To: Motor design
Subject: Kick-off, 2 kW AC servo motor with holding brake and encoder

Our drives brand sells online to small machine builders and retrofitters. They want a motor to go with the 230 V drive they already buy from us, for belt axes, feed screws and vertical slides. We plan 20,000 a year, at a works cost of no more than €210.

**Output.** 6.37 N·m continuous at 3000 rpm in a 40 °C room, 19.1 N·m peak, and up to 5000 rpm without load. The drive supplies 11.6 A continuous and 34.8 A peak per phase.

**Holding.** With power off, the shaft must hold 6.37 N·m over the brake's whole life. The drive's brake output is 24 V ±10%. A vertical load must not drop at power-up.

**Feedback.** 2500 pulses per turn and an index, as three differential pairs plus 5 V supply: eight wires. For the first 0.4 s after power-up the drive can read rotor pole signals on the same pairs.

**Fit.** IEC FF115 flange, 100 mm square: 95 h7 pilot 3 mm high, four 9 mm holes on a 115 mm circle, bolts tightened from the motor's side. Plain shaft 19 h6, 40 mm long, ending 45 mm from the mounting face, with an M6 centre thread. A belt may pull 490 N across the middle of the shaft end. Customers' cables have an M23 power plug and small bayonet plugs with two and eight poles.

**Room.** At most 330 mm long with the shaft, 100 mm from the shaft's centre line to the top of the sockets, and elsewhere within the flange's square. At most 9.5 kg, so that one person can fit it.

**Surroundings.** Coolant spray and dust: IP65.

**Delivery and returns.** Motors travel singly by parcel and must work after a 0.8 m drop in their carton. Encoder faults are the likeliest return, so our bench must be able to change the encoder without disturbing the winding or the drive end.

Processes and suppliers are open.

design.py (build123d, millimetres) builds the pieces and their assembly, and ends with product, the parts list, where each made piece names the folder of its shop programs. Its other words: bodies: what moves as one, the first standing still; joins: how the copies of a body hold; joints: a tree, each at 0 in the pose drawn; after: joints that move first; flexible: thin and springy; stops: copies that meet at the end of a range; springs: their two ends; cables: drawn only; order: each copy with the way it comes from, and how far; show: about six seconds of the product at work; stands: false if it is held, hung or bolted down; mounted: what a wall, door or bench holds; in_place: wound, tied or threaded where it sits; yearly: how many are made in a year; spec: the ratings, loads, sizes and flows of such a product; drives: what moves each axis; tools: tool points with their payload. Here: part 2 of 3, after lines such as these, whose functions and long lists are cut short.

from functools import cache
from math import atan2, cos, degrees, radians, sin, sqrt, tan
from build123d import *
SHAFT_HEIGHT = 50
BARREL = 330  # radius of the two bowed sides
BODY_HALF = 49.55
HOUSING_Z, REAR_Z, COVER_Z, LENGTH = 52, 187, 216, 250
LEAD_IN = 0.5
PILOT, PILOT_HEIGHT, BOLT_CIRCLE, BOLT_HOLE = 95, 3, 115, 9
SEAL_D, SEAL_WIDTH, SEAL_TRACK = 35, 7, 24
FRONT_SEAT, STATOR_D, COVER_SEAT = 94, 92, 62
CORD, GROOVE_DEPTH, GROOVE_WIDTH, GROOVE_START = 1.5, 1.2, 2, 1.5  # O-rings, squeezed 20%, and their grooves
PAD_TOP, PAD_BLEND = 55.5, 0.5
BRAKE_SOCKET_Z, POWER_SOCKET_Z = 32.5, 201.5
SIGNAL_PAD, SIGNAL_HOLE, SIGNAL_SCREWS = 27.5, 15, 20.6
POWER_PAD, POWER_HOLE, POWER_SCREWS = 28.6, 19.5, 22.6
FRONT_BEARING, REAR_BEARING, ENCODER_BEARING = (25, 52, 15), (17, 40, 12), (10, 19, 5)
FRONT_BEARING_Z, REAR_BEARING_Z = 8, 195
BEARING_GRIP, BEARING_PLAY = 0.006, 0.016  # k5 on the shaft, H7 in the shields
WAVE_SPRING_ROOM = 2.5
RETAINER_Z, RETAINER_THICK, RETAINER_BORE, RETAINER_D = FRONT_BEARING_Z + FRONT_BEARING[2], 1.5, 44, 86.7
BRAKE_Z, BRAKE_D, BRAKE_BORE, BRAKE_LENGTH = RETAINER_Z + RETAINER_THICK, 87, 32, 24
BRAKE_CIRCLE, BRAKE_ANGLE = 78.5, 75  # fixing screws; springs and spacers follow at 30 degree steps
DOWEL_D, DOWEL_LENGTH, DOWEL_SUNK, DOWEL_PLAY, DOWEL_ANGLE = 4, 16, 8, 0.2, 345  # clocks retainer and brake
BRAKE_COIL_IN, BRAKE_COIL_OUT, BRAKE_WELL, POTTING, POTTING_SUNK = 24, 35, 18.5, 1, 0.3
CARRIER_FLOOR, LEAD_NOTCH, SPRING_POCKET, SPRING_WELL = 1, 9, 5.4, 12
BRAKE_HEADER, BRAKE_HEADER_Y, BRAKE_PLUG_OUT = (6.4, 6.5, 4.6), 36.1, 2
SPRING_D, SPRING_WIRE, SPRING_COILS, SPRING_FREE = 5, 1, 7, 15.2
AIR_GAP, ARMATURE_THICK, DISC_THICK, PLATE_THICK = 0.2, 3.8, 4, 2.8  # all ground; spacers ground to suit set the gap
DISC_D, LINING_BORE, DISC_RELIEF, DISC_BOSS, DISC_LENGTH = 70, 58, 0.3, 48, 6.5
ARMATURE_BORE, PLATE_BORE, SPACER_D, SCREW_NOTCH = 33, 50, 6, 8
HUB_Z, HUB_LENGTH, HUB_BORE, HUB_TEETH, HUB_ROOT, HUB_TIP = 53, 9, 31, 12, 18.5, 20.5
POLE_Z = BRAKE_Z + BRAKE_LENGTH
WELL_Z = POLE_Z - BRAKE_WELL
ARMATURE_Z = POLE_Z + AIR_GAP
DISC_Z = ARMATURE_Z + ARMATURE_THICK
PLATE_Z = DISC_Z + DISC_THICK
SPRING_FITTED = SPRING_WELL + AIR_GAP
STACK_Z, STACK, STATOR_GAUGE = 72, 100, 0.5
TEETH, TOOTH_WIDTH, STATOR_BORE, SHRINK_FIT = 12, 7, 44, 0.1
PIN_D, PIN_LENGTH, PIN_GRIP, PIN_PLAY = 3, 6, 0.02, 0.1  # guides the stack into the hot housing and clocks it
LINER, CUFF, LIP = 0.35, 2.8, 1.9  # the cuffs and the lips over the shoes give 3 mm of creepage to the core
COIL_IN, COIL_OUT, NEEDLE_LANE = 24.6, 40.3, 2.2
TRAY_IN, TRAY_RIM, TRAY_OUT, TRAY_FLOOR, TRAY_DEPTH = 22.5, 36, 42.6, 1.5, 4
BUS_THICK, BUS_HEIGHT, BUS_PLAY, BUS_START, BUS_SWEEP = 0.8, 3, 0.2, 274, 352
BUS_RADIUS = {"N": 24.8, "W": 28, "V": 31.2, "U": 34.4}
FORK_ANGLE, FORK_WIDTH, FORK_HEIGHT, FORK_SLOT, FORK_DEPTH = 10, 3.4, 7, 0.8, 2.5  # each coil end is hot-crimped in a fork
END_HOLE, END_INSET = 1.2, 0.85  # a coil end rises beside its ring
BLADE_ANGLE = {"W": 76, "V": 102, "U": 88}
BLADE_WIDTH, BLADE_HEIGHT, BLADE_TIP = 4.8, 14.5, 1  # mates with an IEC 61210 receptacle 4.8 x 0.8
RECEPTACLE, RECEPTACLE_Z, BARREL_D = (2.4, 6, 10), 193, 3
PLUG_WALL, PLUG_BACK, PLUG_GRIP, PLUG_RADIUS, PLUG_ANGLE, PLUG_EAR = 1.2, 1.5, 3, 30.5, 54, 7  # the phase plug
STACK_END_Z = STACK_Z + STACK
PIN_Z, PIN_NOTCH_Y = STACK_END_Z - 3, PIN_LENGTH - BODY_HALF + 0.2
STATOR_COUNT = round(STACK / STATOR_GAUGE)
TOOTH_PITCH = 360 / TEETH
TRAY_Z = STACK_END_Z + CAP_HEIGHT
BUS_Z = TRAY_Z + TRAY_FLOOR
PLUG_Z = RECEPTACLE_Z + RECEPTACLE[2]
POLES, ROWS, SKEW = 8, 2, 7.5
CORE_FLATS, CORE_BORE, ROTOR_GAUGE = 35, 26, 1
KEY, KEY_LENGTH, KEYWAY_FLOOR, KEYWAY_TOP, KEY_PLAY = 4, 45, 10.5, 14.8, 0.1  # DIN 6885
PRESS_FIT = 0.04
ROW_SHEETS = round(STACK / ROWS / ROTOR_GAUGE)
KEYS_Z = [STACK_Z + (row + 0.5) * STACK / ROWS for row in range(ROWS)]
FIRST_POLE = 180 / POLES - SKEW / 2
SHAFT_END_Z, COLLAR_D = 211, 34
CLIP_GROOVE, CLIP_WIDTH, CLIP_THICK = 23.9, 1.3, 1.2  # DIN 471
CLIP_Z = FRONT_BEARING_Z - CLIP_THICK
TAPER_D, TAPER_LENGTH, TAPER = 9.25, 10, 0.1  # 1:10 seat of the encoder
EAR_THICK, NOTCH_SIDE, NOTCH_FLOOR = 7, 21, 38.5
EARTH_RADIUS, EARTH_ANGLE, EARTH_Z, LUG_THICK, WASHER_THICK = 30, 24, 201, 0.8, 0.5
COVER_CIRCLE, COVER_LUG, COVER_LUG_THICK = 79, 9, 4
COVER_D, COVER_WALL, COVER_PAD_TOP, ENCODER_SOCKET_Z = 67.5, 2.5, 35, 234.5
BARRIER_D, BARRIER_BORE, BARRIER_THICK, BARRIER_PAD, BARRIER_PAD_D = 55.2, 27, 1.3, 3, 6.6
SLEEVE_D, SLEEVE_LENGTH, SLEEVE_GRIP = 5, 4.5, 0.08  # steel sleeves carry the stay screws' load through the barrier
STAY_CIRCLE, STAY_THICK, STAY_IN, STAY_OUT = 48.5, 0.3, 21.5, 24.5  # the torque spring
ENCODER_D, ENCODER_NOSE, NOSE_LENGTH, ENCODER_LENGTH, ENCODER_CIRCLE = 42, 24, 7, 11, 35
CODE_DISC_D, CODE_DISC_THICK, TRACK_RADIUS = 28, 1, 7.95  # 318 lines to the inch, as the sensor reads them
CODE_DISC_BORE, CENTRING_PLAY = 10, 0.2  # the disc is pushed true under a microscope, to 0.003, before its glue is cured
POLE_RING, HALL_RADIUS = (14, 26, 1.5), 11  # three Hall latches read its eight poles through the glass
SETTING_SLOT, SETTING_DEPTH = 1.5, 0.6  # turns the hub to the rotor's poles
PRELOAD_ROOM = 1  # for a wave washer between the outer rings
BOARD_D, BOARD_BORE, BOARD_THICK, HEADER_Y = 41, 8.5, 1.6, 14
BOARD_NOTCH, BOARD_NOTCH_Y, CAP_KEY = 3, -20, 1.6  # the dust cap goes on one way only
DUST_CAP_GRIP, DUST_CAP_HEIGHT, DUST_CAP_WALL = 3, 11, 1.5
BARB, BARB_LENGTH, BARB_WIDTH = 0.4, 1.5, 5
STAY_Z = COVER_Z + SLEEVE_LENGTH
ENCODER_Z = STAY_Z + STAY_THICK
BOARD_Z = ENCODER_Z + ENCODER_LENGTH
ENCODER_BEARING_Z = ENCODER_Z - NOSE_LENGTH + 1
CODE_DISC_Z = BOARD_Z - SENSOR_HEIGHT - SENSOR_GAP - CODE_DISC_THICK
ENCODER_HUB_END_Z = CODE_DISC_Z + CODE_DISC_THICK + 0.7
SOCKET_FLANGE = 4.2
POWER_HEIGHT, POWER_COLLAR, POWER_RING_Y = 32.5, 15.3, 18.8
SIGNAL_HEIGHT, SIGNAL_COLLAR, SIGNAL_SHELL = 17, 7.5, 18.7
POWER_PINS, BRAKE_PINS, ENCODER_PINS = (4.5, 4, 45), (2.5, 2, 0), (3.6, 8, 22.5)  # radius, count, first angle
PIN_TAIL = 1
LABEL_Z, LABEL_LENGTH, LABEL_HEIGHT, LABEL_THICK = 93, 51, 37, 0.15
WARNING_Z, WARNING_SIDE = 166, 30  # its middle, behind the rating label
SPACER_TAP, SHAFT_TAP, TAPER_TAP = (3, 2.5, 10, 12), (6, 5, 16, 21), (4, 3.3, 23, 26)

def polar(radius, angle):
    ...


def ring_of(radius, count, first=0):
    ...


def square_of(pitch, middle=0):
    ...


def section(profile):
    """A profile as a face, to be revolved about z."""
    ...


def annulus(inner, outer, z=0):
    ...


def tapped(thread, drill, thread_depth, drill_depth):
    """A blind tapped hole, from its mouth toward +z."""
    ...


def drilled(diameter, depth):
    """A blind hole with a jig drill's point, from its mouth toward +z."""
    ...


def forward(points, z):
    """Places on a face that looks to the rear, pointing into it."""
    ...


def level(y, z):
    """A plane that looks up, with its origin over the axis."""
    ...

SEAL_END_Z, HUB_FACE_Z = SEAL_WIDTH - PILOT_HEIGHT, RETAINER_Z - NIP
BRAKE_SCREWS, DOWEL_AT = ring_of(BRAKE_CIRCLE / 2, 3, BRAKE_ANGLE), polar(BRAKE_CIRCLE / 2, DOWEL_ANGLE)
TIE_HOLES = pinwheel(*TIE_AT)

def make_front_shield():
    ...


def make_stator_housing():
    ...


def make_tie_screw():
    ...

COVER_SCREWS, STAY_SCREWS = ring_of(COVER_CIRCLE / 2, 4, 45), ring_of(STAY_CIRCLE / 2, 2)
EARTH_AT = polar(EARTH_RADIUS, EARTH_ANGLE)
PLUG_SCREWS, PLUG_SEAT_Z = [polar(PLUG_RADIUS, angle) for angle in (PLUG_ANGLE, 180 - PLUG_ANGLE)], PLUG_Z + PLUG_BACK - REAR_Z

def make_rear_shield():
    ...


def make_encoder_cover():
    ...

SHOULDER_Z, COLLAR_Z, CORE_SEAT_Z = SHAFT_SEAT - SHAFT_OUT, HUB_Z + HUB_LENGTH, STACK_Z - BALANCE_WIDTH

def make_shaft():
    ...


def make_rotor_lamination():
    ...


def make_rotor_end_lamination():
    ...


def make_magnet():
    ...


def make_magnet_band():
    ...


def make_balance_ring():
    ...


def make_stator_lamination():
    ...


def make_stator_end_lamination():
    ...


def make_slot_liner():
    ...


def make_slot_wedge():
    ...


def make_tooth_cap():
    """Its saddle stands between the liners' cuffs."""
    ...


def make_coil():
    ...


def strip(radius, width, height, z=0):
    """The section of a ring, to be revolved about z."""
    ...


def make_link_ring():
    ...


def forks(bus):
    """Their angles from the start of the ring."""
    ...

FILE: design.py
def make_bus_ring(bus):
    radius = BUS_RADIUS[bus]
    with BuildPart() as ring:
        with BuildPart(mode=Mode.PRIVATE) as tabs:
            with BuildSketch(Plane.YZ.offset(radius), mode=Mode.PRIVATE) as fork:
                Rectangle(FORK_WIDTH, FORK_HEIGHT, align=(Align.CENTER, Align.MIN))
                with Locations((0, FORK_HEIGHT)):
                    Rectangle(FORK_SLOT, FORK_DEPTH, align=(Align.CENTER, Align.MAX), mode=Mode.SUBTRACT)
            for angle in forks(bus):
                extrude(fork.sketch.rotate(Axis.Z, angle), 1, both=True)
            if bus in BLADE_ANGLE:
                with BuildSketch(Plane.YZ.offset(radius), mode=Mode.PRIVATE) as blade:
                    Rectangle(BLADE_WIDTH, BLADE_HEIGHT, align=(Align.CENTER, Align.MIN))
                    chamfer(blade.vertices().group_by(Axis.Y)[-1], BLADE_TIP)
                extrude(blade.sketch.rotate(Axis.Z, BLADE_ANGLE[bus] - BUS_START), 1, both=True)
            Cylinder(radius + 1, BUS_HEIGHT, align=(Align.CENTER, Align.CENTER, Align.MIN))
        revolve(strip(radius, BUS_THICK, BLADE_HEIGHT), Axis.Z, BUS_SWEEP)
        add(tabs.part, mode=Mode.INTERSECT)
    return ring.part


def make_bus_ring_u():
    return make_bus_ring("U")


def make_bus_ring_v():
    return make_bus_ring("V")


def make_bus_ring_w():
    return make_bus_ring("W")


def make_star_ring():
    return make_bus_ring("N")


def blade_places():
    return [Location(polar(BUS_RADIUS[bus], angle), angle) for bus, angle in BLADE_ANGLE.items()]


def make_phase_plug():
    """Holds three receptacles in the rear shield, where they meet the bus rings' blades as the shield closes."""
    thick, width, length = RECEPTACLE
    with BuildPart() as plug:
        with BuildSketch():
            with BuildLine(mode=Mode.PRIVATE) as spine:
                CenterArc((0, 0), PLUG_RADIUS, PLUG_ANGLE, 180 - 2 * PLUG_ANGLE)
            SlotArc(spine.wire(), PLUG_EAR)
            with Locations(*blade_places()):
                RectangleRounded(thick + 2 * PLUG_WALL + 0.3, width + 2 * PLUG_WALL + 0.3, 1)
            with Locations(*PLUG_SCREWS):
                Circle(3.4 / 2, mode=Mode.SUBTRACT)
        extrude(amount=PLUG_BACK)
        with BuildPart(mode=Mode.PRIVATE) as tower:
            with BuildSketch():
                RectangleRounded(thick + 2 * PLUG_WALL + 0.2, width + 2 * PLUG_WALL + 0.2, 1)
            extrude(amount=-length - LEAD_IN, taper=0.6)
            with BuildSketch():  # the barbs grip at the bottom of the pocket
                Rectangle(thick, width)
            extrude(amount=-PLUG_GRIP, mode=Mode.SUBTRACT)
            with BuildSketch(Plane.XY.offset(-PLUG_GRIP)):
                Rectangle(thick, width)
            extrude(amount=PLUG_GRIP - length - LEAD_IN, taper=-0.6, mode=Mode.SUBTRACT)
            chamfer(tower.faces().sort_by(Axis.Z)[0].inner_wires()[0].edges(), 0.4)
            with BuildSketch():  # the crimp's way in
                Rectangle(thick + PLUG_WALL, BARREL_D + 0.1, align=(Align.MIN, Align.CENTER))
            extrude(amount=-length - LEAD_IN, taper=-0.6, mode=Mode.SUBTRACT)
        with Locations(*blade_places()):
            add(tower.part)
    return plug.part


# ======== Brake

SPRING_PLACES = ring_of(BRAKE_CIRCLE / 2, 6, BRAKE_ANGLE + 30)
SPACER_PLACES = ring_of(BRAKE_CIRCLE / 2, 3, BRAKE_ANGLE + 60)
SPACER_LENGTH, SPACER_BORE, BRAKE_SCREW_HOLE, SINK_D = PLATE_Z - POLE_Z, 3.4, 4.5, 6.8
GUIDE_NOTCH, DOWEL_HOLE, DOWEL_DEPTH = SPACER_D + 0.2, DOWEL_D + DOWEL_PLAY, 7


def make_bearing_retainer():
    with BuildPart() as retainer:
        with BuildSketch():
            add(annulus(RETAINER_BORE, RETAINER_D))
            with Locations(*BRAKE_SCREWS):
                Circle(BRAKE_SCREW_HOLE / 2, mode=Mode.SUBTRACT)
            with Locations(DOWEL_AT):
                Circle(DOWEL_HOLE / 2, mode=Mode.SUBTRACT)
        extrude(amount=RETAINER_THICK)
    return retainer.part


def coil_well():
    """With the open notch in which the coil's header goes down."""
    with BuildSketch(Plane.XY.offset(BRAKE_LENGTH - BRAKE_WELL)) as well:
        Circle(BRAKE_COIL_OUT)
        Rectangle(LEAD_NOTCH, BRAKE_D / 2 + 1, align=(Align.CENTER, Align.MIN))
        Circle(BRAKE_COIL_IN, mode=Mode.SUBTRACT)
    return well.sketch


def make_brake_body():
    with BuildPart() as body:
        extrude(annulus(BRAKE_BORE, BRAKE_D), BRAKE_LENGTH)
        extrude(coil_well(), BRAKE_WELL, mode=Mode.SUBTRACT)
        with Locations(*[(x, y, BRAKE_LENGTH) for x, y in SPRING_PLACES]):
            Hole(SPRING_POCKET / 2, SPRING_WELL)
        with Locations(*BRAKE_SCREWS):
            Hole(BRAKE_SCREW_HOLE / 2)
        with Locations(*forward(SPACER_PLACES, BRAKE_LENGTH)):
            add(tapped(*SPACER_TAP), mode=Mode.SUBTRACT)
        with Locations(DOWEL_AT):
            add(drilled(DOWEL_HOLE, DOWEL_DEPTH), mode=Mode.SUBTRACT)
    return body.part


def make_coil_carrier():
    """Lies under the coil, and holds its header in the notch."""
    width, length, height = BRAKE_HEADER
    with BuildPart() as carrier:
        with BuildSketch():
            Circle(BRAKE_COIL_OUT - 0.1)
            Rectangle(LEAD_NOTCH - 0.3, BRAKE_HEADER_Y + length, align=(Align.CENTER, Align.MIN))
            Circle(BRAKE_COIL_IN + 0.1, mode=Mode.SUBTRACT)
        extrude(amount=CARRIER_FLOOR)
        with BuildSketch(Plane.XY.offset(CARRIER_FLOOR)):
            with Locations((0, BRAKE_COIL_OUT)):
                Rectangle(LEAD_NOTCH - 0.3, BRAKE_HEADER_Y + length - BRAKE_COIL_OUT, align=(Align.CENTER, Align.MIN))
                Rectangle(width / 2, 2 * length, mode=Mode.SUBTRACT)
            with Locations((0, BRAKE_HEADER_Y)):
                Rectangle(width + 0.1, 2 * length, align=(Align.CENTER, Align.MIN), mode=Mode.SUBTRACT)
        extrude(amount=3)
    return carrier.part


def make_brake_coil():
    with BuildPart() as coil:
        extrude(annulus(2 * BRAKE_COIL_IN + 0.4, 2 * BRAKE_COIL_OUT - 0.4), BRAKE_WELL - CARRIER_FLOOR - POTTING - POTTING_SUNK)
    return coil.part


def make_brake_potting():
    with BuildPart() as resin:
        extrude(annulus(2 * BRAKE_COIL_IN, 2 * BRAKE_COIL_OUT), POTTING)
    return resin.part


def keyed_section(grip=0.0):
    """The brake's plug, seen from its leads."""
    width, _, height = BRAKE_HEADER
    with BuildSketch(level(1.2, height / 2)) as outline:
        Rectangle(width - 1.4 + grip, height - 1.4 + grip)
        chamfer(outline.vertices().group_by(Axis.Y)[0], 0.7)
    return outline.sketch


def make_brake_header():
    with BuildPart() as header:
        Box(*BRAKE_HEADER, align=(Align.CENTER, Align.MIN, Align.MIN))
        extrude(keyed_section(), BRAKE_HEADER[1], mode=Mode.SUBTRACT)
    return header.part


def make_brake_plug():
    with BuildPart() as plug:
        extrude(keyed_section(0.02), BRAKE_HEADER[1] - 1.2 + BRAKE_PLUG_OUT)
    return plug.part


def make_brake_spring():
    with BuildPart() as spring:
        extrude(annulus(SPRING_D - 2 * SPRING_WIRE, SPRING_D), SPRING_FITTED)
    return spring.part


def make_brake_spacer():
    with BuildPart() as spacer:
        extrude(annulus(SPACER_BORE, SPACER_D), SPACER_LENGTH)
        chamfer(spacer.faces().sort_by(Axis.Z)[-1].outer_wire().edges(), 0.2)
    return spacer.part


def notches(width, first):
    """Three U-notches in a brake plate's rim."""
    with BuildSketch() as cuts:
        with PolarLocations(BRAKE_CIRCLE / 2 + 5, 3, first):
            SlotCenterToCenter(10, width)
    return cuts.sketch


def make_armature():
    with BuildPart() as armature:
        with BuildSketch():
            add(annulus(ARMATURE_BORE, BRAKE_D))
            add(notches(SCREW_NOTCH, BRAKE_ANGLE), mode=Mode.SUBTRACT)
            add(notches(GUIDE_NOTCH, BRAKE_ANGLE + 60), mode=Mode.SUBTRACT)
        extrude(amount=ARMATURE_THICK)
    return armature.part


def make_brake_plate():
    with BuildPart() as plate:
        with BuildSketch():
            add(annulus(PLATE_BORE, BRAKE_D))
            add(notches(SCREW_NOTCH, BRAKE_ANGLE), mode=Mode.SUBTRACT)
        extrude(amount=PLATE_THICK)
        with Locations(*[(x, y, PLATE_THICK) for x, y in SPACER_PLACES]):
            CounterSinkHole(SPACER_BORE / 2, SINK_D / 2, counter_sink_angle=90)
    return plate.part


def spline(play=0.0, z=0):
    """The hub's straight-sided teeth."""
    with BuildSketch(Plane.XY.offset(z)) as teeth:
        Circle(HUB_ROOT + play)
        with PolarLocations(HUB_TIP + play, HUB_TEETH):
            RectangleRounded(6, 5 + 2 * play, 0.8, align=(Align.MAX, Align.CENTER))
    return teeth.sketch


def make_brake_hub(bore=HUB_BORE):
    with BuildPart() as hub:
        extrude(spline(), HUB_LENGTH)
        Hole(bore / 2)
    return hub.part


def friction_blank(stock=0.0):
    """The lining is a raised band at the rim; the teeth lie in a boss, with a lead-in for the hub."""
    r, band, boss, front, back = DISC_D / 2, LINING_BORE / 2, DISC_BOSS / 2, -stock, DISC_THICK + stock
    with BuildPart() as disc:
        revolve(section([(0, DISC_RELIEF), (band - 0.3, DISC_RELIEF), (band, 0), *[(band, front)] * (stock > 0), (r - 0.1, front), (r, DISC_THICK / 2),
                         (r - 0.1, back), *[(band, back)] * (stock > 0), (band, DISC_THICK), (band - 0.3, DISC_THICK - DISC_RELIEF),
                         (boss, DISC_THICK - DISC_RELIEF), (boss - 0.1, DISC_LENGTH), (HUB_TIP + 0.6, DISC_LENGTH),
                         (HUB_ROOT, DISC_LENGTH - 1.5), (0, DISC_LENGTH - 1.5)]), Axis.Z)
        extrude(spline(0.1), DISC_LENGTH, mode=Mode.SUBTRACT)
    return disc.part


def make_friction_disc():
    return friction_blank()


# ======== Encoder

ENCODER_HOLES, STAY_HOLE, ENCODER_HOLE = ring_of(ENCODER_CIRCLE / 2, 4), 3.2, 2.7
LIP_Z, CUP_Z, CUP_R = ENCODER_BEARING_Z - ENCODER_Z, ENCODER_LENGTH - 6, CODE_DISC_D / 2 + 0.75
ENCODER_SEAT_R = ENCODER_BEARING[1] / 2 + 0.01
CATCH_R, CATCH_Z = ENCODER_D / 2 - BARB - 0.1, ENCODER_LENGTH - DUST_CAP_GRIP  # groove for the dust cap's barbs
ENCODER_OUTSIDE = [(ENCODER_NOSE / 2 - LEAD_IN, -NOSE_LENGTH), (ENCODER_NOSE / 2, LEAD_IN - NOSE_LENGTH), (ENCODER_NOSE / 2, 0),
                   (ENCODER_D / 2 - 0.3, 0), (ENCODER_D / 2, 0.3), (ENCODER_D / 2, ENCODER_LENGTH - 0.3), (ENCODER_D / 2 - 0.3, ENCODER_LENGTH)]
ENCODER_INSIDE = [(CUP_R, ENCODER_LENGTH), (CUP_R, CUP_Z), (ENCODER_SEAT_R + LEAD_IN, CUP_Z), (ENCODER_SEAT_R, CUP_Z - LEAD_IN),
                  (ENCODER_SEAT_R, LIP_Z), (8, LIP_Z), (8, -NOSE_LENGTH)]
JOURNAL_R, ENCODER_HUB_BORE, CONE_D = (ENCODER_BEARING[0] + BEARING_GRIP) / 2, 5.2, TAPER_D + 0.01
JACK_THREAD, JACK_LENGTH = 5, 7  # an M5 screw in place of the centre screw lifts the hub out of its taper
JOURNAL_END = ENCODER_BEARING_Z + 2 * ENCODER_BEARING[2] + PRELOAD_ROOM - SHAFT_END_Z
DISC_SEAT, HUB_END = CODE_DISC_Z - SHAFT_END_Z, ENCODER_HUB_END_Z - SHAFT_END_Z
RING_SEAT, RING_SEAT_R, DISC_SEAT_R = DISC_SEAT - POLE_RING[2] - 0.1, POLE_RING[0] / 2 - 0.02, (CODE_DISC_BORE - CENTRING_PLAY) / 2
HUB_FRONT = [((CONE_D - TAPER_LENGTH * TAPER) / 2 - 0.3, -TAPER_LENGTH), ((CONE_D - (TAPER_LENGTH - 0.3) * TAPER) / 2, 0.3 - TAPER_LENGTH),
             ((CONE_D + TAPER) / 2, 1), (JOURNAL_R, 2), (JOURNAL_R, JOURNAL_END), (6, JOURNAL_END), (6, RING_SEAT - 0.8), (8.5, RING_SEAT - 0.8)]
HUB_REAR = [(DISC_SEAT_R - 0.3, HUB_END), (DISC_SEAT_R, HUB_END - 0.3), (DISC_SEAT_R, DISC_SEAT), (RING_SEAT_R - 0.3, DISC_SEAT),
            (RING_SEAT_R, DISC_SEAT - 0.3), (RING_SEAT_R, RING_SEAT), (8.5, RING_SEAT)]


def make_encoder_body():
    with BuildPart() as body:
        revolve(section(ENCODER_OUTSIDE + ENCODER_INSIDE), Axis.Z)
        extrude(annulus(2 * CATCH_R, ENCODER_D + 1, CATCH_Z), BARB_LENGTH + 0.1, mode=Mode.SUBTRACT)
        with Locations(*ENCODER_HOLES):
            Hole(2.5 / 2)
    return body.part


def make_encoder_hub():
    with BuildPart() as hub:
        revolve(section([(JACK_THREAD / 2, -TAPER_LENGTH), *HUB_FRONT, *HUB_REAR[::-1], (JACK_THREAD / 2, HUB_END)]), Axis.Z)
        with Locations((0, 0, HUB_END)):
            Hole(ENCODER_HUB_BORE / 2, HUB_END + TAPER_LENGTH - JACK_LENGTH)
            Box(2 * CODE_DISC_BORE, SETTING_SLOT, 2 * SETTING_DEPTH, mode=Mode.SUBTRACT)
    return hub.part


def make_code_disc():
    with BuildPart() as disc:
        extrude(annulus(CODE_DISC_BORE, CODE_DISC_D), CODE_DISC_THICK)
    return disc.part


def make_pole_ring():
    with BuildPart() as ring:
        extrude(annulus(*POLE_RING[:2]), POLE_RING[2])
    return ring.part


def make_encoder_board():
    with BuildPart() as board:
        with BuildSketch():
            add(annulus(BOARD_BORE, BOARD_D))
            with Locations(*ENCODER_HOLES[::2]):
                Circle(ENCODER_HOLE / 2, mode=Mode.SUBTRACT)
            with Locations((0, BOARD_NOTCH_Y)):
                Circle(BOARD_NOTCH / 2, mode=Mode.SUBTRACT)
        extrude(amount=BOARD_THICK)
    return board.part


def make_encoder_header():
    with BuildPart() as header:
        Box(13.25, 4.05, 4.25, align=(Align.CENTER, Align.CENTER, Align.MIN))
        with Locations((0, -1.2, 0.6)):
            Box(11.3, 5, 3.05, align=(Align.CENTER, Align.MIN, Align.MIN), mode=Mode.SUBTRACT)
    return header.part


def make_encoder_plug():
    with BuildPart() as plug:
        with Locations((0, -1.2, 0.59)):
            Box(11.32, 5.7, 3.07, align=(Align.CENTER, Align.MIN, Align.MIN))
    return plug.part


CAP_R, CAP_SEAT, CAP_ROOF = ENCODER_D / 2 + 0.1, DUST_CAP_GRIP + BOARD_THICK, DUST_CAP_HEIGHT - DUST_CAP_WALL
DUST_CAP_PROFILE = [(CAP_R + 0.3, 0), (CAP_R + DUST_CAP_WALL, 0), (CAP_R + DUST_CAP_WALL, 1.5), (CAP_R + DUST_CAP_WALL - 0.3, DUST_CAP_HEIGHT - 1),
                    (CAP_R + DUST_CAP_WALL - 1.3, DUST_CAP_HEIGHT), (0, DUST_CAP_HEIGHT), (0, CAP_ROOF), (CAP_R - 1.6, CAP_ROOF),
                    (CAP_R - 1.1, CAP_ROOF - 0.5), (CAP_R - 0.95, CAP_SEAT), (CAP_R - 0.08, CAP_SEAT), (CAP_R, DUST_CAP_GRIP), (CAP_R, 0.5)]


def barb_window():
    """The slot over a barb, through which the mould forms its catch."""
    with BuildPart() as window:
        with BuildSketch(Plane.XY.offset(BARB_LENGTH)):
            with Locations((CAP_R + 0.05, 0)):
                Rectangle(2.5, BARB_WIDTH + 0.4, align=(Align.MAX, Align.CENTER))
        extrude(amount=DUST_CAP_HEIGHT - BARB_LENGTH, taper=-0.7)
    return window.part


def make_dust_cap():
    with BuildPart() as cap:
        revolve(section(DUST_CAP_PROFILE), Axis.Z)
        with BuildPart(mode=Mode.PRIVATE) as barb:
            revolve(section([(CAP_R + 0.3, 0), (CAP_R + 0.3, BARB_LENGTH), (ENCODER_D / 2 - BARB, BARB_LENGTH), (ENCODER_D / 2 - BARB, BARB_LENGTH - 0.3)]), Axis.Z)
            Box(2 * ENCODER_D, BARB_WIDTH, 2 * DUST_CAP_HEIGHT, mode=Mode.INTERSECT)
        add(barb.part)
        with PolarLocations(0, 2):
            add(barb_window(), mode=Mode.SUBTRACT)
        with BuildSketch(Plane.XY.offset(CAP_ROOF)):  # the key that enters the board's notch
            with Locations((0, BOARD_NOTCH_Y + 1)):
                Rectangle(CAP_KEY, 2.6, align=(Align.CENTER, Align.MAX))
        extrude(amount=DUST_CAP_GRIP + 0.2 - CAP_ROOF, taper=1)
        with BuildSketch(Plane.XZ.offset(-HEADER_Y)):  # the plug goes in through a notch
            Trapezoid(15, CAP_ROOF - 0.5, 86, align=(Align.CENTER, Align.MIN))
        extrude(amount=-10, mode=Mode.SUBTRACT)
    return cap.part


def make_torque_spring():
    with BuildPart() as spring:
        with BuildSketch() as outline:
            add(annulus(2 * STAY_IN, 2 * STAY_OUT))
            with Locations(*STAY_SCREWS):
                Circle(2.9)
            with PolarLocations(ENCODER_CIRCLE / 2, 2, 90):
                Circle(3)
                Rectangle(5.5, 6, align=(Align.MIN, Align.CENTER))
            fillet([v for v in outline.vertices() if 2 < min(abs(v.X), abs(v.Y)) and max(abs(v.X), abs(v.Y)) > 20], 1)
            with Locations(*STAY_SCREWS):
                Circle(STAY_HOLE / 2, mode=Mode.SUBTRACT)
            with Locations(*ENCODER_HOLES[1::2]):
                Circle(ENCODER_HOLE / 2, mode=Mode.SUBTRACT)
        extrude(amount=STAY_THICK)
    return spring.part


def make_heat_barrier():
    with BuildPart() as barrier:
        extrude(annulus(BARRIER_BORE, BARRIER_D), BARRIER_THICK)
        with BuildSketch(Plane.XY.offset(BARRIER_THICK)):
            with Locations(*STAY_SCREWS):
                Circle(BARRIER_PAD_D / 2)
        extrude(amount=BARRIER_PAD)
        with Locations(*STAY_SCREWS):
            Hole((SLEEVE_D - SLEEVE_GRIP) / 2)
    return barrier.part


# ======== Bought parts

def make_cap_screw(d, length):
    head, key = 1.75 * d, 0.75 * d
    with BuildPart() as screw:
        revolve(section([(0, -length), (0.38 * d, -length), (d / 2, 0.12 * d - length), (d / 2, 0), (head / 2, 0), (head / 2, 0.9 * d),
                         (head / 2 - 0.1 * d, d), (0, d)]), Axis.Z)
        with BuildSketch(Plane.XY.offset(d)):
            RegularPolygon(key / 2, 6, major_radius=False)
        extrude(amount=-0.55 * d, mode=Mode.SUBTRACT)
    return screw.part


def make_pan_screw(d, length):
    head, height = {2.5: (5, 2.1), 3: (5.6, 2.4), 4: (8, 3.1)}[d]
    with BuildPart() as screw:
        revolve(section([(0, -length), (0.38 * d, -length), (d / 2, 0.12 * d - length), (d / 2, 0), (head / 2, 0), (head / 2, height), (0, height)]), Axis.Z)
        fillet(screw.edges().sort_by(Axis.Z)[-1], 0.58 * height)
        with BuildSketch(Plane.XY.offset(height)):
            Rectangle(head / 2, d / 4)
            Rectangle(d / 4, head / 2)
        extrude(amount=-0.6 * height, mode=Mode.SUBTRACT)
    return screw.part


def make_sunk_screw(d, length):
    with BuildPart() as screw:
        revolve(section([(0, -length), (0.38 * d, -length), (d / 2, 0.1 * d - length), (d / 2, -0.62 * d), (1.12 * d, 0), (0, 0)]), Axis.Z)
        with BuildSketch():
            RegularPolygon(d / 3, 6, major_radius=False)
        extrude(amount=-0.44 * d, mode=Mode.SUBTRACT)
    return screw.part


def make_bearing_ring(bearing, outer):
    """The outer ring carries the row of balls, drawn as one bead, which runs in the inner ring's groove"""
    bore, outside, width = bearing
    land, ball = (bore + 0.32 * (outside - bore)) / 2, 0.12 * (outside - bore)
    with BuildPart() as ring:
        extrude(annulus(2 * land + 0.5, outside) if outer else annulus(bore, 2 * land), width)
        chamfer(ring.edges().filter_by(GeomType.CIRCLE).group_by(SortBy.RADIUS)[-1 if outer else 0], 0.3)
        with Locations((0, 0, width / 2)):
            Torus(land + 0.7 * ball, ball if outer else ball + 0.02, mode=Mode.ADD if outer else Mode.SUBTRACT)
    return ring.part


def make_dowel(d, length):
    with BuildPart() as dowel:
        Cylinder(d / 2, length, align=(Align.CENTER, Align.CENTER, Align.MIN))
        chamfer(dowel.edges().filter_by(GeomType.CIRCLE), d / 10)
    return dowel.part


def make_stay_sleeve():
    with BuildPart() as sleeve:
        extrude(annulus(STAY_HOLE, SLEEVE_D), SLEEVE_LENGTH)
    return sleeve.part


def make_receptacle():
    """Its rolled edges are drawn as a box, and grip the blade"""
    thick, width, length = RECEPTACLE
    with BuildPart() as receptacle:
        Box(thick + PRESS_FIT, width + PRESS_FIT, length, align=(Align.CENTER, Align.CENTER, Align.MIN))
        with Locations((-0.04, 0, 0)):
            Box(BUS_THICK + 0.08, BLADE_WIDTH + 0.3, length - BARREL_D - 0.5, align=(Align.CENTER, Align.CENTER, Align.MIN), mode=Mode.SUBTRACT)
        chamfer(receptacle.faces().sort_by(Axis.Z)[0].inner_wires()[0].edges(), 0.4)
        with BuildSketch(Plane.YZ):
            with Locations((0, length - BARREL_D / 2 - 0.1)):
                Circle(BARREL_D / 2)
        extrude(amount=thick + PLUG_WALL)
    return receptacle.part


def make_key():
    with BuildPart() as key:
        with BuildSketch(Plane.YZ):
            SlotOverall(KEY_LENGTH, KEY, rotation=90)
        extrude(amount=KEY)
    return key.part


def make_spring_washer():
    with BuildPart() as washer:
        extrude(annulus(4.3, 9), WASHER_THICK)
    return washer.part


def make_o_ring(bore, cord):
    with BuildPart() as ring:
        Torus((bore + cord) / 2, cord / 2)
    return ring.part


def make_shaft_seal():
    track, seat = SEAL_TRACK / 2, SEAL_D / 2
    with BuildPart() as seal:
        revolve(section([(track, 0.6), (track + 0.6, 0.2), (track + 2, 0.2), (track + 2.4, 0.9), (seat - 1.8, 0.9), (seat - 1.4, 0), (seat - 0.3, 0),
                         (seat + 0.04, 0.8), (seat + 0.04, SEAL_WIDTH - 1), (seat - 0.1, SEAL_WIDTH), (seat - 1.6, SEAL_WIDTH), (seat - 1.6, 2.4),
                         (track + 2, 2.4), (track + 2.2, 6), (track + 0.8, 6), (track - 0.2, 5), (track + 0.8, 2.4), (track, 1.2)]), Axis.Z)
    return seal.part


def make_circlip():
    with BuildPart() as clip:
        with BuildSketch():
            with Locations((0, -0.7)):
                Circle(CLIP_GROOVE / 2 + 2.3)
            with Locations((-2.8, 14.2), (2.8, 14.2)):
                Circle(2.3)
                Circle(1, mode=Mode.SUBTRACT)
            Circle(CLIP_GROOVE / 2, mode=Mode.SUBTRACT)
            Rectangle(1.6, 20, align=(Align.CENTER, Align.MIN), mode=Mode.SUBTRACT)
        extrude(amount=CLIP_THICK)
    return clip.part


def make_wave_washer(bore, outside, strip, room, crest):
    squeeze = strip / 5
    with BuildPart() as spring:
        with BuildSketch(Plane.XZ):
            with BuildLine():
                for lift in (0, strip):
                    Spline(*[(k * crest, lift + (room - strip + squeeze if k % 2 == 0 else -squeeze)) for k in range(-2, 3)], tangents=[(1, 0), (1, 0)])
                for end in (-2 * crest, 2 * crest):
                    Line((end, room - strip + squeeze), (end, room + squeeze))
            make_face()
        extrude(amount=outside, both=True)
        extrude(annulus(bore, outside, -1), room + 2, mode=Mode.INTERSECT)
    return spring.part


def make_earth_lug():
    with BuildPart() as lug:
        with BuildSketch():
            Circle(4)
            Rectangle(3.6, 7, align=(Align.CENTER, Align.MIN))
            Circle(2.15, mode=Mode.SUBTRACT)
        extrude(amount=LUG_THICK)
        with Locations((0, 8, 1.8)):
            Cylinder(1.8, 5, rotation=(90, 0, 0))
    return lug.part


def socket_flange(side, screws, collar, height, bore, ring):
    """A socket's square foot and collar, with the groove of its O-ring underneath."""
    with BuildPart() as flange:
        with BuildSketch():
            RectangleRounded(side, side, 2.7)
        extrude(amount=SOCKET_FLANGE)
        fillet(flange.edges().group_by(Axis.Z)[-1], 0.3)
        with BuildSketch(Plane.XY.offset(SOCKET_FLANGE)):
            Circle(collar / 2)
        extrude(amount=height - SOCKET_FLANGE)
        Hole(bore / 2)
        extrude(annulus(ring - 0.6, ring + 3.6), 1.15, mode=Mode.SUBTRACT)
        with Locations(*square_of(screws)):
            Hole(1.6)
    return flange.part


def make_power_flange():
    with BuildPart() as flange:
        add(socket_flange(27.6, POWER_SCREWS, 24.6, POWER_COLLAR, 19.4, 21))
        with BuildSketch(Plane.XY.offset(SOCKET_FLANGE)):  # flutes clear the driver
            with Locations(*square_of(POWER_SCREWS)):
                Circle(4.3)
        extrude(amount=POWER_COLLAR, mode=Mode.SUBTRACT)
    return flange.part


def make_power_shell():  # its M23 x 1 thread is drawn as rings
    thread = [(r, POWER_RING_Y + 1.2 + k + z) for k in range(8) for r, z in ((10.75, 0), (11.3, 0.35), (11.3, 0.5), (10.75, 0.85))]
    with BuildPart() as shell:
        revolve(section([(8.7, SOCKET_FLANGE), (9.7, SOCKET_FLANGE), (9.7, POWER_COLLAR), (11.2, POWER_COLLAR), (11.2, POWER_COLLAR + 1),
                         (10.7, POWER_COLLAR + 1.5), (10.7, POWER_RING_Y - 0.9), (10, POWER_RING_Y - 0.9), (10, POWER_RING_Y + 0.9),
                         (10.75, POWER_RING_Y + 0.9), *thread, (10.5, POWER_RING_Y + 9.3), (10.5, POWER_HEIGHT - 0.4), (10.1, POWER_HEIGHT),
                         (9.6, POWER_HEIGHT), (9.6, POWER_RING_Y + 2), (8.7, POWER_RING_Y + 2)]), Axis.Z)
        with BuildSketch(Plane.XY.offset(POWER_RING_Y + 1)):  # three tracks for the quick lock
            with PolarLocations(11.3, 3, 100):
                Rectangle(2, 3.4)
        extrude(amount=POWER_HEIGHT, mode=Mode.SUBTRACT)
    return shell.part

def make_power_insert():
    with BuildPart() as insert:
        revolve(section([(0, SOCKET_FLANGE), (8.7, SOCKET_FLANGE), (8.7, POWER_RING_Y + 2), (9.6, POWER_RING_Y + 2), (9.6, POWER_HEIGHT - 0.2),
                         (8.8, POWER_HEIGHT - 0.2), (8.8, POWER_RING_Y + 3.5), (8, POWER_RING_Y + 3.5), (8, POWER_RING_Y - 2), (0, POWER_RING_Y - 2)]), Axis.Z)
        with Locations(*ring_of(*POWER_PINS)):
            Hole(1.5)
    return insert.part


def make_signal_flange():
    with BuildPart() as flange:
        add(socket_flange(26, SIGNAL_SCREWS, 20.8, SIGNAL_COLLAR, 14.6, 17))
        with BuildSketch(Plane.XY.offset(SOCKET_FLANGE)):  # a key shows how the plug goes on
            with Locations((0, 10.3)):
                Rectangle(6, 2)
        extrude(amount=SIGNAL_COLLAR - SOCKET_FLANGE)
        with BuildSketch():  # and runs on down the foot
            with Locations((0, 12.8)):
                Rectangle(7, 1)
        extrude(amount=SOCKET_FLANGE - 0.3)
    return flange.part


def make_signal_shell():
    r = SIGNAL_SHELL / 2
    with BuildPart() as shell:
        revolve(section([(6.3, SOCKET_FLANGE), (7.3, SOCKET_FLANGE), (7.3, SIGNAL_COLLAR), (10.2, SIGNAL_COLLAR), (10.2, SIGNAL_COLLAR + 0.3),
                         (r, SIGNAL_COLLAR + 0.5), (r, SIGNAL_HEIGHT - 0.3), (r - 0.3, SIGNAL_HEIGHT), (7.9, SIGNAL_HEIGHT), (7.9, SIGNAL_HEIGHT - 1.3),
                         (6.9, SIGNAL_HEIGHT - 1.3), (6.9, SIGNAL_COLLAR + 1), (6.3, SIGNAL_COLLAR + 1)]), Axis.Z)
        with BuildPart(mode=Mode.PRIVATE) as track:  # bayonet track
            with BuildSketch(Plane.XZ.offset(-5)) as hook:
                Polygon((1.5, SIGNAL_HEIGHT + 1), (-5, SIGNAL_HEIGHT + 1), (-5, 8.6), (1.5, 8.6), (1.5, 11.6), (-1.2, 11.6), (-1.2, 12.6), align=None)
                for side, radius in ((0, 3.5), (-1, 1.2)):
                    fillet(hook.vertices().group_by(Axis.Y)[0].sort_by(Axis.X)[side], radius)
            extrude(amount=6, dir=(0, 1, 0))
            Cylinder(r - 0.6, 3 * SIGNAL_HEIGHT, mode=Mode.SUBTRACT)
        with PolarLocations(0, 2):
            add(track.part, mode=Mode.SUBTRACT)
    return shell.part


def make_signal_insert(pins):
    with BuildPart() as insert:
        revolve(section([(0, SOCKET_FLANGE), (6.3, SOCKET_FLANGE), (6.3, SIGNAL_COLLAR + 1), (6.9, SIGNAL_COLLAR + 1), (6.9, SIGNAL_HEIGHT - 1.5),
                         (6.1, SIGNAL_HEIGHT - 1.5), (6.1, SIGNAL_COLLAR + 2), (0, SIGNAL_COLLAR + 2)]), Axis.Z)
        with Locations(*ring_of(*pins)):
            Hole(0.8)
    return insert.part


def make_contact(barrel_d, pin_d, shoulder, top):
    with BuildPart() as contact:
        revolve(section([(0, PIN_TAIL), (barrel_d / 2, PIN_TAIL), (barrel_d / 2, shoulder), (pin_d / 2, shoulder), (pin_d / 2, top - pin_d / 2),
                         (pin_d / 4, top), (0, top)]), Axis.Z)
    return contact.part


def make_label(length=LABEL_LENGTH, height=LABEL_HEIGHT):
    with BuildPart() as label:
        with BuildSketch(Plane.YZ):
            RectangleRounded(height, length, 2)
        extrude(amount=3, both=True)
        with BuildSketch():
            with Locations((BARREL, 0)):
                add(annulus(2 * BARREL, 2 * (BARREL + LABEL_THICK)))
        extrude(amount=LABEL_LENGTH, both=True, mode=Mode.INTERSECT)
    return label.part


# ======== Assembly

MOTOR = Location(Plane((0, 0, SHAFT_HEIGHT), x_dir=(-1, 0, 0), z_dir=(0, 1, 0)))
FRONT, BACK, UP, DOWN = [0, -1, 0], [0, 1, 0], [0, 0, 1], [0, 0, -1]


def at(z, xy=(0, 0), turn=0, flip=False):
    """A place in the motor; a flipped piece points its z to the front."""
    return MOTOR * Location((*xy, z), (0, 0, turn)) * Rot(180 if flip else 0, 0, 0)


def on_pad(y, z, xy=(0, 0), lift=0):
    return MOTOR * Location(level(y, z)) * Pos(*xy, lift)


def world(x, y, z):
    return [round(-x, 3), round(z, 3), round(y + SHAFT_HEIGHT, 3)]


def wire(d, colour, *stations):
    """A lead through (point, direction) pairs of the motor frame."""
    return {"d": d, "finish": colour, "through": [["frame", world(*point), [-way[0], way[2], way[1]]] for point, way in stations]}


def tail(y, z, xy):
    """The crimped end of a socket's contact."""
    return (xy[0], y + PIN_TAIL, z - xy[1])


def copies(name, count, first=1):
    return [f"{name}-{k}" for k in range(first, first + count)]


def put(names, way=None, travel=0):
    return {"put": names if isinstance(names, list) else [names], **({"from": way, "travel": travel} if way else {})}


def outward(angle):
    x, y = polar(1, angle)
    return [-x, 0, y]


def stacked(names, way):
    return [put(names[0]), *[put(name, way, 2) for name in names[1:]]]


POWER_PAD_AT, BRAKE_PAD_AT, ENCODER_PAD_AT = (PAD_TOP, POWER_SOCKET_Z), (PAD_TOP, BRAKE_SOCKET_Z), (COVER_PAD_TOP, ENCODER_SOCKET_Z)
RING_Z = GROOVE_START + GROOVE_WIDTH / 2
HEADER_Z = BOARD_Z + BOARD_THICK
BRAKE_HEADER_AT, BRAKE_PIN_Z = (WELL_Z + CARRIER_FLOOR, (0, BRAKE_HEADER_Y)), WELL_Z + CARRIER_FLOOR + BRAKE_HEADER[2] / 2
ROTOR_PLACES = [[at(STACK_Z + k * ROTOR_GAUGE) for k in range(ROW_SHEETS)], [at(STACK_END_Z - k * ROTOR_GAUGE, flip=True) for k in range(ROW_SHEETS)]]
MAGNET_PLACES = [(STACK_Z + row * STACK / ROWS, FIRST_POLE + row * SKEW + k * 360 / POLES) for row in range(ROWS) for k in range(POLES)]

if __name__ == "__main__":
    stator_sheet, rotor_sheet, magnet = make_stator_lamination(), make_rotor_lamination(), make_magnet()
    liner, wedge, tooth_cap, coil = make_slot_liner(), make_slot_wedge(), make_tooth_cap(), make_coil()
    balance_ring, brake_spring, spacer = make_balance_ring(), make_brake_spring(), make_brake_spacer()
    signal_flange, signal_shell, signal_contact = make_signal_flange(), make_signal_shell(), make_contact(1.6, 1, SIGNAL_COLLAR + 2, SIGNAL_HEIGHT - 2.5)
    power_contact, socket_screw = make_contact(3, 2, POWER_RING_Y - 2, POWER_HEIGHT - 6), make_pan_screw(3, 10)
    small_inner, small_outer = make_bearing_ring(ENCODER_BEARING, False), make_bearing_ring(ENCODER_BEARING, True)
    teeth = [k * TOOTH_PITCH for k in range(TEETH)]
    socket_screws = [(pad, xy) for pad, pitch in ((POWER_PAD_AT, POWER_SCREWS), (BRAKE_PAD_AT, SIGNAL_SCREWS), (ENCODER_PAD_AT, SIGNAL_SCREWS)) for xy in square_of(pitch)]
    assembly = Compound(children=[
        at(0) * make_front_shield(),  # Front shield-1
        at(HOUSING_Z) * make_stator_housing(),  # Stator housing-1
        at(REAR_Z) * make_rear_shield(),  # Rear shield-1
        at(COVER_Z) * make_encoder_cover(),  # Encoder cover-1
        *[at(REAR_Z + EAR_THICK, xy) * make_tie_screw() for xy in TIE_HOLES],  # Tie screw
        *[at(COVER_Z + COVER_LUG_THICK, xy) * make_cap_screw(4, 10) for xy in COVER_SCREWS],  # Cover screw
        at(HOUSING_Z - RING_Z) * make_o_ring(FRONT_SEAT - 2 * GROOVE_DEPTH, CORD),  # Front O-ring-1
        at(REAR_Z - RING_Z) * make_o_ring(STATOR_D - 2 * GROOVE_DEPTH, CORD),  # Rear O-ring-1
        at(COVER_Z + RING_Z) * make_o_ring(COVER_SEAT - 2 * GROOVE_DEPTH, CORD),  # Cover O-ring-1
        at(LABEL_Z + LABEL_LENGTH / 2, (-BODY_HALF, 0)) * make_label(),  # Rating label-1
        *[at(WARNING_Z, (x, 0), turn) * make_label(WARNING_SIDE, WARNING_SIDE) for x, turn in ((-BODY_HALF, 0), (BODY_HALF, 180))],  # Warning label
        at(0) * make_shaft(),  # Shaft-1
        at(-PILOT_HEIGHT) * make_shaft_seal(),  # Shaft seal-1
        at(CLIP_Z) * make_circlip(),  # Circlip-1
        at(FRONT_BEARING_Z) * make_bearing_ring(FRONT_BEARING, False),  # Front bearing inner ring-1
        at(FRONT_BEARING_Z) * make_bearing_ring(FRONT_BEARING, True),  # Front bearing outer ring-1
        at(RETAINER_Z) * make_bearing_retainer(),  # Bearing retainer-1
        at(REAR_BEARING_Z) * make_bearing_ring(REAR_BEARING, False),  # Rear bearing inner ring-1
        at(REAR_BEARING_Z) * make_bearing_ring(REAR_BEARING, True),  # Rear bearing outer ring-1
        at(REAR_BEARING_Z + REAR_BEARING[2]) * make_wave_washer(33, 39.5, 0.5, WAVE_SPRING_ROOM, 12),  # Wave spring-1
        *[at(z, (KEYWAY_FLOOR, 0)) * make_key() for z in KEYS_Z],  # Core key
        *[place * rotor_sheet for pack in ROTOR_PLACES for place in pack[:-1]],  # Rotor lamination
        *[pack[-1] * make_rotor_end_lamination() for pack in ROTOR_PLACES],  # Rotor end lamination
        *[at(z, polar(CORE_FLATS / 2, angle), angle) * magnet for z, angle in MAGNET_PLACES],  # Magnet
        at(STACK_Z) * make_magnet_band(),  # Magnet band-1
        *[at(z) * balance_ring for z in (CORE_SEAT_Z, STACK_END_Z)],  # Balance ring
        *[at(STACK_Z + k * STATOR_GAUGE) * stator_sheet for k in range(STATOR_COUNT - 1)],  # Stator lamination
        at(STACK_END_Z - STATOR_GAUGE) * make_stator_end_lamination(),  # Stator end lamination-1
        on_pad(-BODY_HALF, PIN_Z) * make_dowel(PIN_D, PIN_LENGTH),  # Stator pin-1
        *[at(STACK_Z - CUFF, turn=angle + TOOTH_PITCH / 2) * liner for angle in teeth],  # Slot liner
        *[at(STACK_Z - CUFF, turn=angle + TOOTH_PITCH / 2) * wedge for angle in teeth],  # Slot wedge
        *[at(z, turn=angle, flip=z == STACK_Z) * tooth_cap for z in (STACK_Z, STACK_END_Z) for angle in teeth],  # Tooth cap
        *[at(STACK_Z + STACK / 2, turn=angle) * coil for angle in teeth],  # Coil
        at(TRAY_Z) * make_link_ring(),  # Link ring-1
        at(BUS_Z, turn=BUS_START) * make_bus_ring_u(),  # Bus ring U-1
        at(BUS_Z, turn=BUS_START) * make_bus_ring_v(),  # Bus ring V-1
        at(BUS_Z, turn=BUS_START) * make_bus_ring_w(),  # Bus ring W-1
        at(BUS_Z, turn=BUS_START) * make_star_ring(),  # Star ring-1
        at(PLUG_Z) * make_phase_plug(),  # Phase plug-1
        *[at(RECEPTACLE_Z) * place * make_receptacle() for place in blade_places()],  # Phase receptacle
        *[at(PLUG_Z, xy, flip=True) * make_pan_screw(3, 8) for xy in PLUG_SCREWS],  # Phase plug screw
        at(EARTH_Z, EARTH_AT, EARTH_ANGLE + 180, flip=True) * make_earth_lug(),  # Earth lug-1
        at(EARTH_Z - LUG_THICK, EARTH_AT, flip=True) * make_spring_washer(),  # Earth washer-1
        at(EARTH_Z - LUG_THICK - WASHER_THICK, EARTH_AT, flip=True) * make_pan_screw(4, 8),  # Earth screw-1
        at(BRAKE_Z) * make_brake_body(),  # Brake body-1
        at(HUB_FACE_Z - DOWEL_SUNK, DOWEL_AT) * make_dowel(DOWEL_D, DOWEL_LENGTH),  # Brake dowel-1
        at(WELL_Z) * make_coil_carrier(),  # Coil carrier-1
        at(WELL_Z + CARRIER_FLOOR) * make_brake_coil(),  # Brake coil-1
        at(POLE_Z - POTTING - POTTING_SUNK) * make_brake_potting(),  # Brake potting-1
        at(*BRAKE_HEADER_AT) * make_brake_header(),  # Brake header-1
        at(*BRAKE_HEADER_AT) * make_brake_plug(),  # Brake plug-1
        *[at(POLE_Z - SPRING_WELL, xy) * brake_spring for xy in SPRING_PLACES],  # Brake spring
        *[at(POLE_Z, xy) * spacer for xy in SPACER_PLACES],  # Brake spacer
        at(ARMATURE_Z) * make_armature(),  # Armature-1
        at(DISC_Z) * make_friction_disc(),  # Friction disc-1
        at(PLATE_Z) * make_brake_plate(),  # Brake plate-1
        at(HUB_Z) * make_brake_hub(),  # Brake hub-1
        *[at(PLATE_Z + PLATE_THICK, xy) * make_sunk_screw(3, 20) for xy in SPACER_PLACES],  # Plate screw
        *[at(POLE_Z, xy) * make_cap_screw(4, 35) for xy in BRAKE_SCREWS],  # Brake screw
        at(COVER_Z) * make_heat_barrier(),  # Heat barrier-1
        *[at(COVER_Z, xy) * make_stay_sleeve() for xy in STAY_SCREWS],  # Stay sleeve
        at(STAY_Z) * make_torque_spring(),  # Torque spring-1
        *[at(ENCODER_Z, xy) * make_pan_screw(3, 12) for xy in STAY_SCREWS],  # Stay screw
        at(ENCODER_Z) * make_encoder_body(),  # Encoder body-1
        *[at(ENCODER_BEARING_Z + k * (ENCODER_BEARING[2] + PRELOAD_ROOM)) * small_inner for k in range(2)],  # Encoder bearing inner ring
        *[at(ENCODER_BEARING_Z + k * (ENCODER_BEARING[2] + PRELOAD_ROOM)) * small_outer for k in range(2)],  # Encoder bearing outer ring
        at(ENCODER_BEARING_Z + ENCODER_BEARING[2]) * make_wave_washer(15, 18.8, 0.2, PRELOAD_ROOM, 5.5),  # Encoder wave washer-1
        at(SHAFT_END_Z) * make_encoder_hub(),  # Encoder hub-1
        at(SHAFT_END_Z + RING_SEAT) * make_pole_ring(),  # Pole ring-1
        at(CODE_DISC_Z) * make_code_disc(),  # Code disc-1
        at(ENCODER_HUB_END_Z) * make_cap_screw(4, 40),  # Centre screw-1
        at(BOARD_Z) * make_encoder_board(),  # Encoder board-1
        *[place * make_pan_screw(2.5, 6) for place in [*[at(STAY_Z, xy, flip=True) for xy in ENCODER_HOLES[1::2]], *[at(HEADER_Z, xy) for xy in ENCODER_HOLES[::2]]]],  # Encoder screw
        at(HEADER_Z, (0, HEADER_Y)) * make_encoder_header(),  # Encoder header-1
        at(HEADER_Z, (0, HEADER_Y)) * make_encoder_plug(),  # Encoder plug-1
        at(BOARD_Z - DUST_CAP_GRIP) * make_dust_cap(),  # Dust cap-1
        on_pad(*POWER_PAD_AT) * make_power_flange(),  # Power socket foot-1
        on_pad(*POWER_PAD_AT) * make_power_shell(),  # Power socket shell-1
        on_pad(*POWER_PAD_AT) * make_power_insert(),  # Power socket insert-1
        *[on_pad(*POWER_PAD_AT, xy) * power_contact for xy in ring_of(*POWER_PINS)],  # Power contact
        on_pad(*POWER_PAD_AT, lift=POWER_RING_Y) * make_o_ring(20, 1.7),  # Plug O-ring-1
        on_pad(*POWER_PAD_AT, lift=0.6) * make_o_ring(21, 1.5),  # Power foot O-ring-1
        on_pad(*BRAKE_PAD_AT) * signal_flange,  # Brake socket foot-1
        on_pad(*BRAKE_PAD_AT) * signal_shell,  # Brake socket shell-1
        on_pad(*BRAKE_PAD_AT) * make_signal_insert(BRAKE_PINS),  # Brake socket insert-1
        *[on_pad(*BRAKE_PAD_AT, xy) * signal_contact for xy in ring_of(*BRAKE_PINS)],  # Brake contact
        on_pad(*ENCODER_PAD_AT) * signal_flange,  # Encoder socket foot-1
        on_pad(*ENCODER_PAD_AT) * signal_shell,  # Encoder socket shell-1
        on_pad(*ENCODER_PAD_AT) * make_signal_insert(ENCODER_PINS),  # Encoder socket insert-1
        *[on_pad(*ENCODER_PAD_AT, xy) * signal_contact for xy in ring_of(*ENCODER_PINS)],  # Encoder contact
        *[on_pad(*pad, lift=0.6) * make_o_ring(17, 1.5) for pad in (BRAKE_PAD_AT, ENCODER_PAD_AT)],  # Signal foot O-ring
        *[on_pad(*pad, xy, SOCKET_FLANGE) * socket_screw for pad, xy in socket_screws],  # Socket screw
    ])

STATOR_SHEETS = [*copies("Stator lamination", STATOR_COUNT - 1), "Stator end lamination-1"]
PACKS = [[*copies("Rotor lamination", ROW_SHEETS - 1, 1 + row * (ROW_SHEETS - 1)), f"Rotor end lamination-{row + 1}"] for row in range(ROWS)]
ROTOR_SHEETS, WEDGES, RECEPTACLES = PACKS[0] + PACKS[1], copies("Slot wedge", TEETH), copies("Phase receptacle", 3)
MAGNETS, COILS, LINERS, CAPS = copies("Magnet", ROWS * POLES), copies("Coil", TEETH), copies("Slot liner", TEETH), copies("Tooth cap", 2 * TEETH)
BUS_RINGS = ["Bus ring U-1", "Bus ring V-1", "Bus ring W-1", "Star ring-1"]
PAINT, BLACK_STEEL = "#55575b paint", "blackened steel"
POWER_SOCKET = "M23 flange socket, 4 poles, 630 V 30 A, IP65"
BRAKE_SOCKET = "bayonet flange socket, 2 poles, 125 V 5 A, IP65"
ENCODER_SOCKET = "bayonet flange socket, 8 poles, 125 V 3 A, IP65"
REARWARD, FORWARD, UPWARD, DOWNWARD = (0, 0, 1), (0, 0, -1), (0, 1, 0), (0, -1, 0)


def socket(name, contacts):
    return [f"{name} socket foot-1", f"{name} socket shell-1", f"{name} socket insert-1", *copies(f"{name} contact", contacts)]


def rings(bearing, k=1):
    return [f"{bearing} bearing inner ring-{k}", f"{bearing} bearing outer ring-{k}"]


def radial(radius, angle, z, out=1, rise=0):
    """A station on a radius."""
    return (*polar(radius, angle), z), (*polar(out, angle), rise)


def coil_end(bus, angle):
    """From the coil's head, up beside its ring and into the fork."""
    beside = BUS_RADIUS[bus] - END_INSET
    return wire(0.7, "copper", radial(max(beside, COIL_IN + 0.7), angle, STACK_END_Z + 3.5, 0, 1), radial(beside, angle, TRAY_Z, 0, 1),
                radial(beside, angle, BUS_Z + TRAY_DEPTH, 0, 1), radial(BUS_RADIUS[bus], angle, BUS_Z + FORK_HEIGHT - 1.1, 1, 0.9))


def phase_lead(bus, pin, colour):
    crimp = radial(BUS_RADIUS[bus] + RECEPTACLE[0] + PLUG_WALL, BLADE_ANGLE[bus], PLUG_Z - BARREL_D / 2 - 0.1)
    return wire(2.4, colour, crimp, (tail(*POWER_PAD_AT, ring_of(*POWER_PINS)[pin]), UPWARD))


def earth_lead(pin):
    way = (*polar(1, EARTH_ANGLE + 90), 0)
    start = (EARTH_AT[0] + 10.5 * way[0], EARTH_AT[1] + 10.5 * way[1], EARTH_Z - 1.8)
    x, y, z = tail(*POWER_PAD_AT, ring_of(*POWER_PINS)[pin])
    return wire(2.4, "#7ab030 plastic", (start, way), ((12, 35, z - 1), (-1, 1.1, 0)), ((x + 1, y - 8, z), (-0.25, 1, 0)), ((x, y, z), UPWARD))


def brake_coil_end(side):
    return wire(0.4, "copper", ((side, BRAKE_COIL_OUT - 0.3, BRAKE_PIN_Z), UPWARD), ((side, BRAKE_HEADER_Y, BRAKE_PIN_Z), UPWARD))


def brake_lead(pin, colour):
    """The socket's pigtail; its slack lies as a loop in the brake's notch, and lets the socket stand 35 off its pad."""
    end = tail(*BRAKE_PAD_AT, ring_of(*BRAKE_PINS)[pin])
    side, y, bend = (1 if end[0] > 0 else -1), BRAKE_HEADER_Y + BRAKE_HEADER[1] + BRAKE_PLUG_OUT, 2.85
    # across, above the plug's mouth, bends behind it, heading
    stations = [(1, 0, 0, UPWARD), (1, bend, 1, REARWARD), (1, 0, 2, DOWNWARD), (1, -5, 2, DOWNWARD), (2, -5 - bend, 3, (0.4 * side, 0, 1)), (3, -5, 4, UPWARD),
                (3, 0.6 - bend, 4, UPWARD), (3, 0.6, 3, FORWARD), (3, 0.6, 1.3, FORWARD), (3, 0.6 + bend, 0.3, UPWARD)]
    return wire(0.9, colour, *[((side * x, y + up, BRAKE_PIN_Z + k * bend), heading) for x, up, k, heading in stations], (end, UPWARD))


def encoder_lead(way, pin, colour):
    """The socket's pigtail; its slack lies in a loop between the dust cap and the cover."""
    x, z, back, bend = (way - 3.5) * 1.25, HEADER_Z + 2.1, LENGTH - 7.5, 2.5
    end = tail(*ENCODER_PAD_AT, ring_of(*ENCODER_PINS)[pin])
    low, high = CAP_R + 2.5, CAP_R + 2.5 + 2 * bend
    return wire(0.8, colour, ((x, HEADER_Y, z), UPWARD), ((x, low - bend, z), UPWARD), ((x, low, z + bend), REARWARD), ((x, low, back), REARWARD),
                ((x, low + bend, back + bend), UPWARD), ((x, high, back), FORWARD), ((end[0], high + bend + 1, end[2]), UPWARD), (end, UPWARD))


product = {
    "name": "AC servo motor 2 kW with holding brake and encoder",
    "yearly": 20000,
    "pieces": {
        "Front shield": {"folder": "front_shield", "material": "aluminium A380", "finish": "aluminium"},  # its face is bare, its flanks are painted
        "Stator housing": {"folder": "stator_housing", "material": "aluminium 6063-T6", "finish": PAINT},
        "Rear shield": {"folder": "rear_shield", "material": "aluminium A380", "finish": PAINT},
        "Encoder cover": {"folder": "encoder_cover", "material": "aluminium A380", "finish": PAINT},
        "Tie screw": {"folder": "tie_screw", "material": "bolt steel 23MnB4", "finish": "zinc steel"},
        "Shaft": {"folder": "shaft", "material": "steel C45", "finish": "steel"},
        "Rotor lamination": {"folder": "rotor_lamination", "material": "steel DC01", "finish": "steel"},
        "Rotor end lamination": {"folder": "rotor_end_lamination", "material": "steel DC01", "finish": "steel"},
        "Stator lamination": {"folder": "stator_lamination", "material": "electrical steel M400-50A", "finish": "steel"},
        "Stator end lamination": {"folder": "stator_end_lamination", "material": "electrical steel M400-50A", "finish": "steel"},
        "Balance ring": {"folder": "balance_ring", "material": "aluminium 6061-T6", "finish": "aluminium"},
        "Slot liner": {"folder": "slot_liner", "material": "PET", "finish": "#efe8d2 plastic"},  # faced with aramid paper (NMN, class F)
        "Slot wedge": {"folder": "slot_wedge", "material": "PBT-GF30 V0", "finish": "#c9b88a plastic"},
        "Tooth cap": {"folder": "tooth_cap", "material": "PBT-GF30 V0", "finish": "#e6dcc0 plastic"},
        "Link ring": {"folder": "link_ring", "material": "PBT-GF30 V0", "finish": "black plastic"},
        "Bus ring U": {"folder": "bus_ring_u", "material": "copper", "finish": "tin"},
        "Bus ring V": {"folder": "bus_ring_v", "material": "copper", "finish": "tin"},
        "Bus ring W": {"folder": "bus_ring_w", "material": "copper", "finish": "tin"},
        "Star ring": {"folder": "star_ring", "material": "copper", "finish": "tin"},
        "Phase plug": {"folder": "phase_plug", "material": "PBT-GF30 V0", "finish": "black plastic"},
        "Bearing retainer": {"folder": "bearing_retainer", "material": "stainless steel 304", "finish": "stainless steel"},
        "Brake body": {"folder": "brake_body", "material": "sintered steel", "finish": BLACK_STEEL},  # soft magnetic iron
        "Coil carrier": {"folder": "coil_carrier", "material": "PBT-GF30 V0", "finish": "#e6dcc0 plastic"},
        "Brake spring": {"folder": "brake_spring", "material": "spring steel", "finish": "steel"},
        "Brake spacer": {"folder": "brake_spacer", "material": "free-cutting steel 11SMnPb30", "finish": "steel"},
        "Armature": {"folder": "armature", "material": "mild steel S235", "finish": "steel"},
        "Brake plate": {"folder": "brake_plate", "material": "steel DC01", "finish": "steel"},
        "Friction disc": {"folder": "friction_disc", "material": "bakelite", "finish": "#5a4632 plastic"},  # resin-bonded brake lining, friction 0.4 on steel
        "Brake hub": {"folder": "brake_hub", "material": "sintered steel", "finish": "steel"},
        "Heat barrier": {"folder": "heat_barrier", "material": "PBT-GF30", "finish": "#e6dcc0 plastic"},
        "Torque spring": {"folder": "torque_spring", "material": "stainless spring steel 301", "finish": "stainless steel", "flexible": True},
        "Encoder body": {"folder": "encoder_body", "material": "aluminium 6061-T6", "finish": "aluminium"},
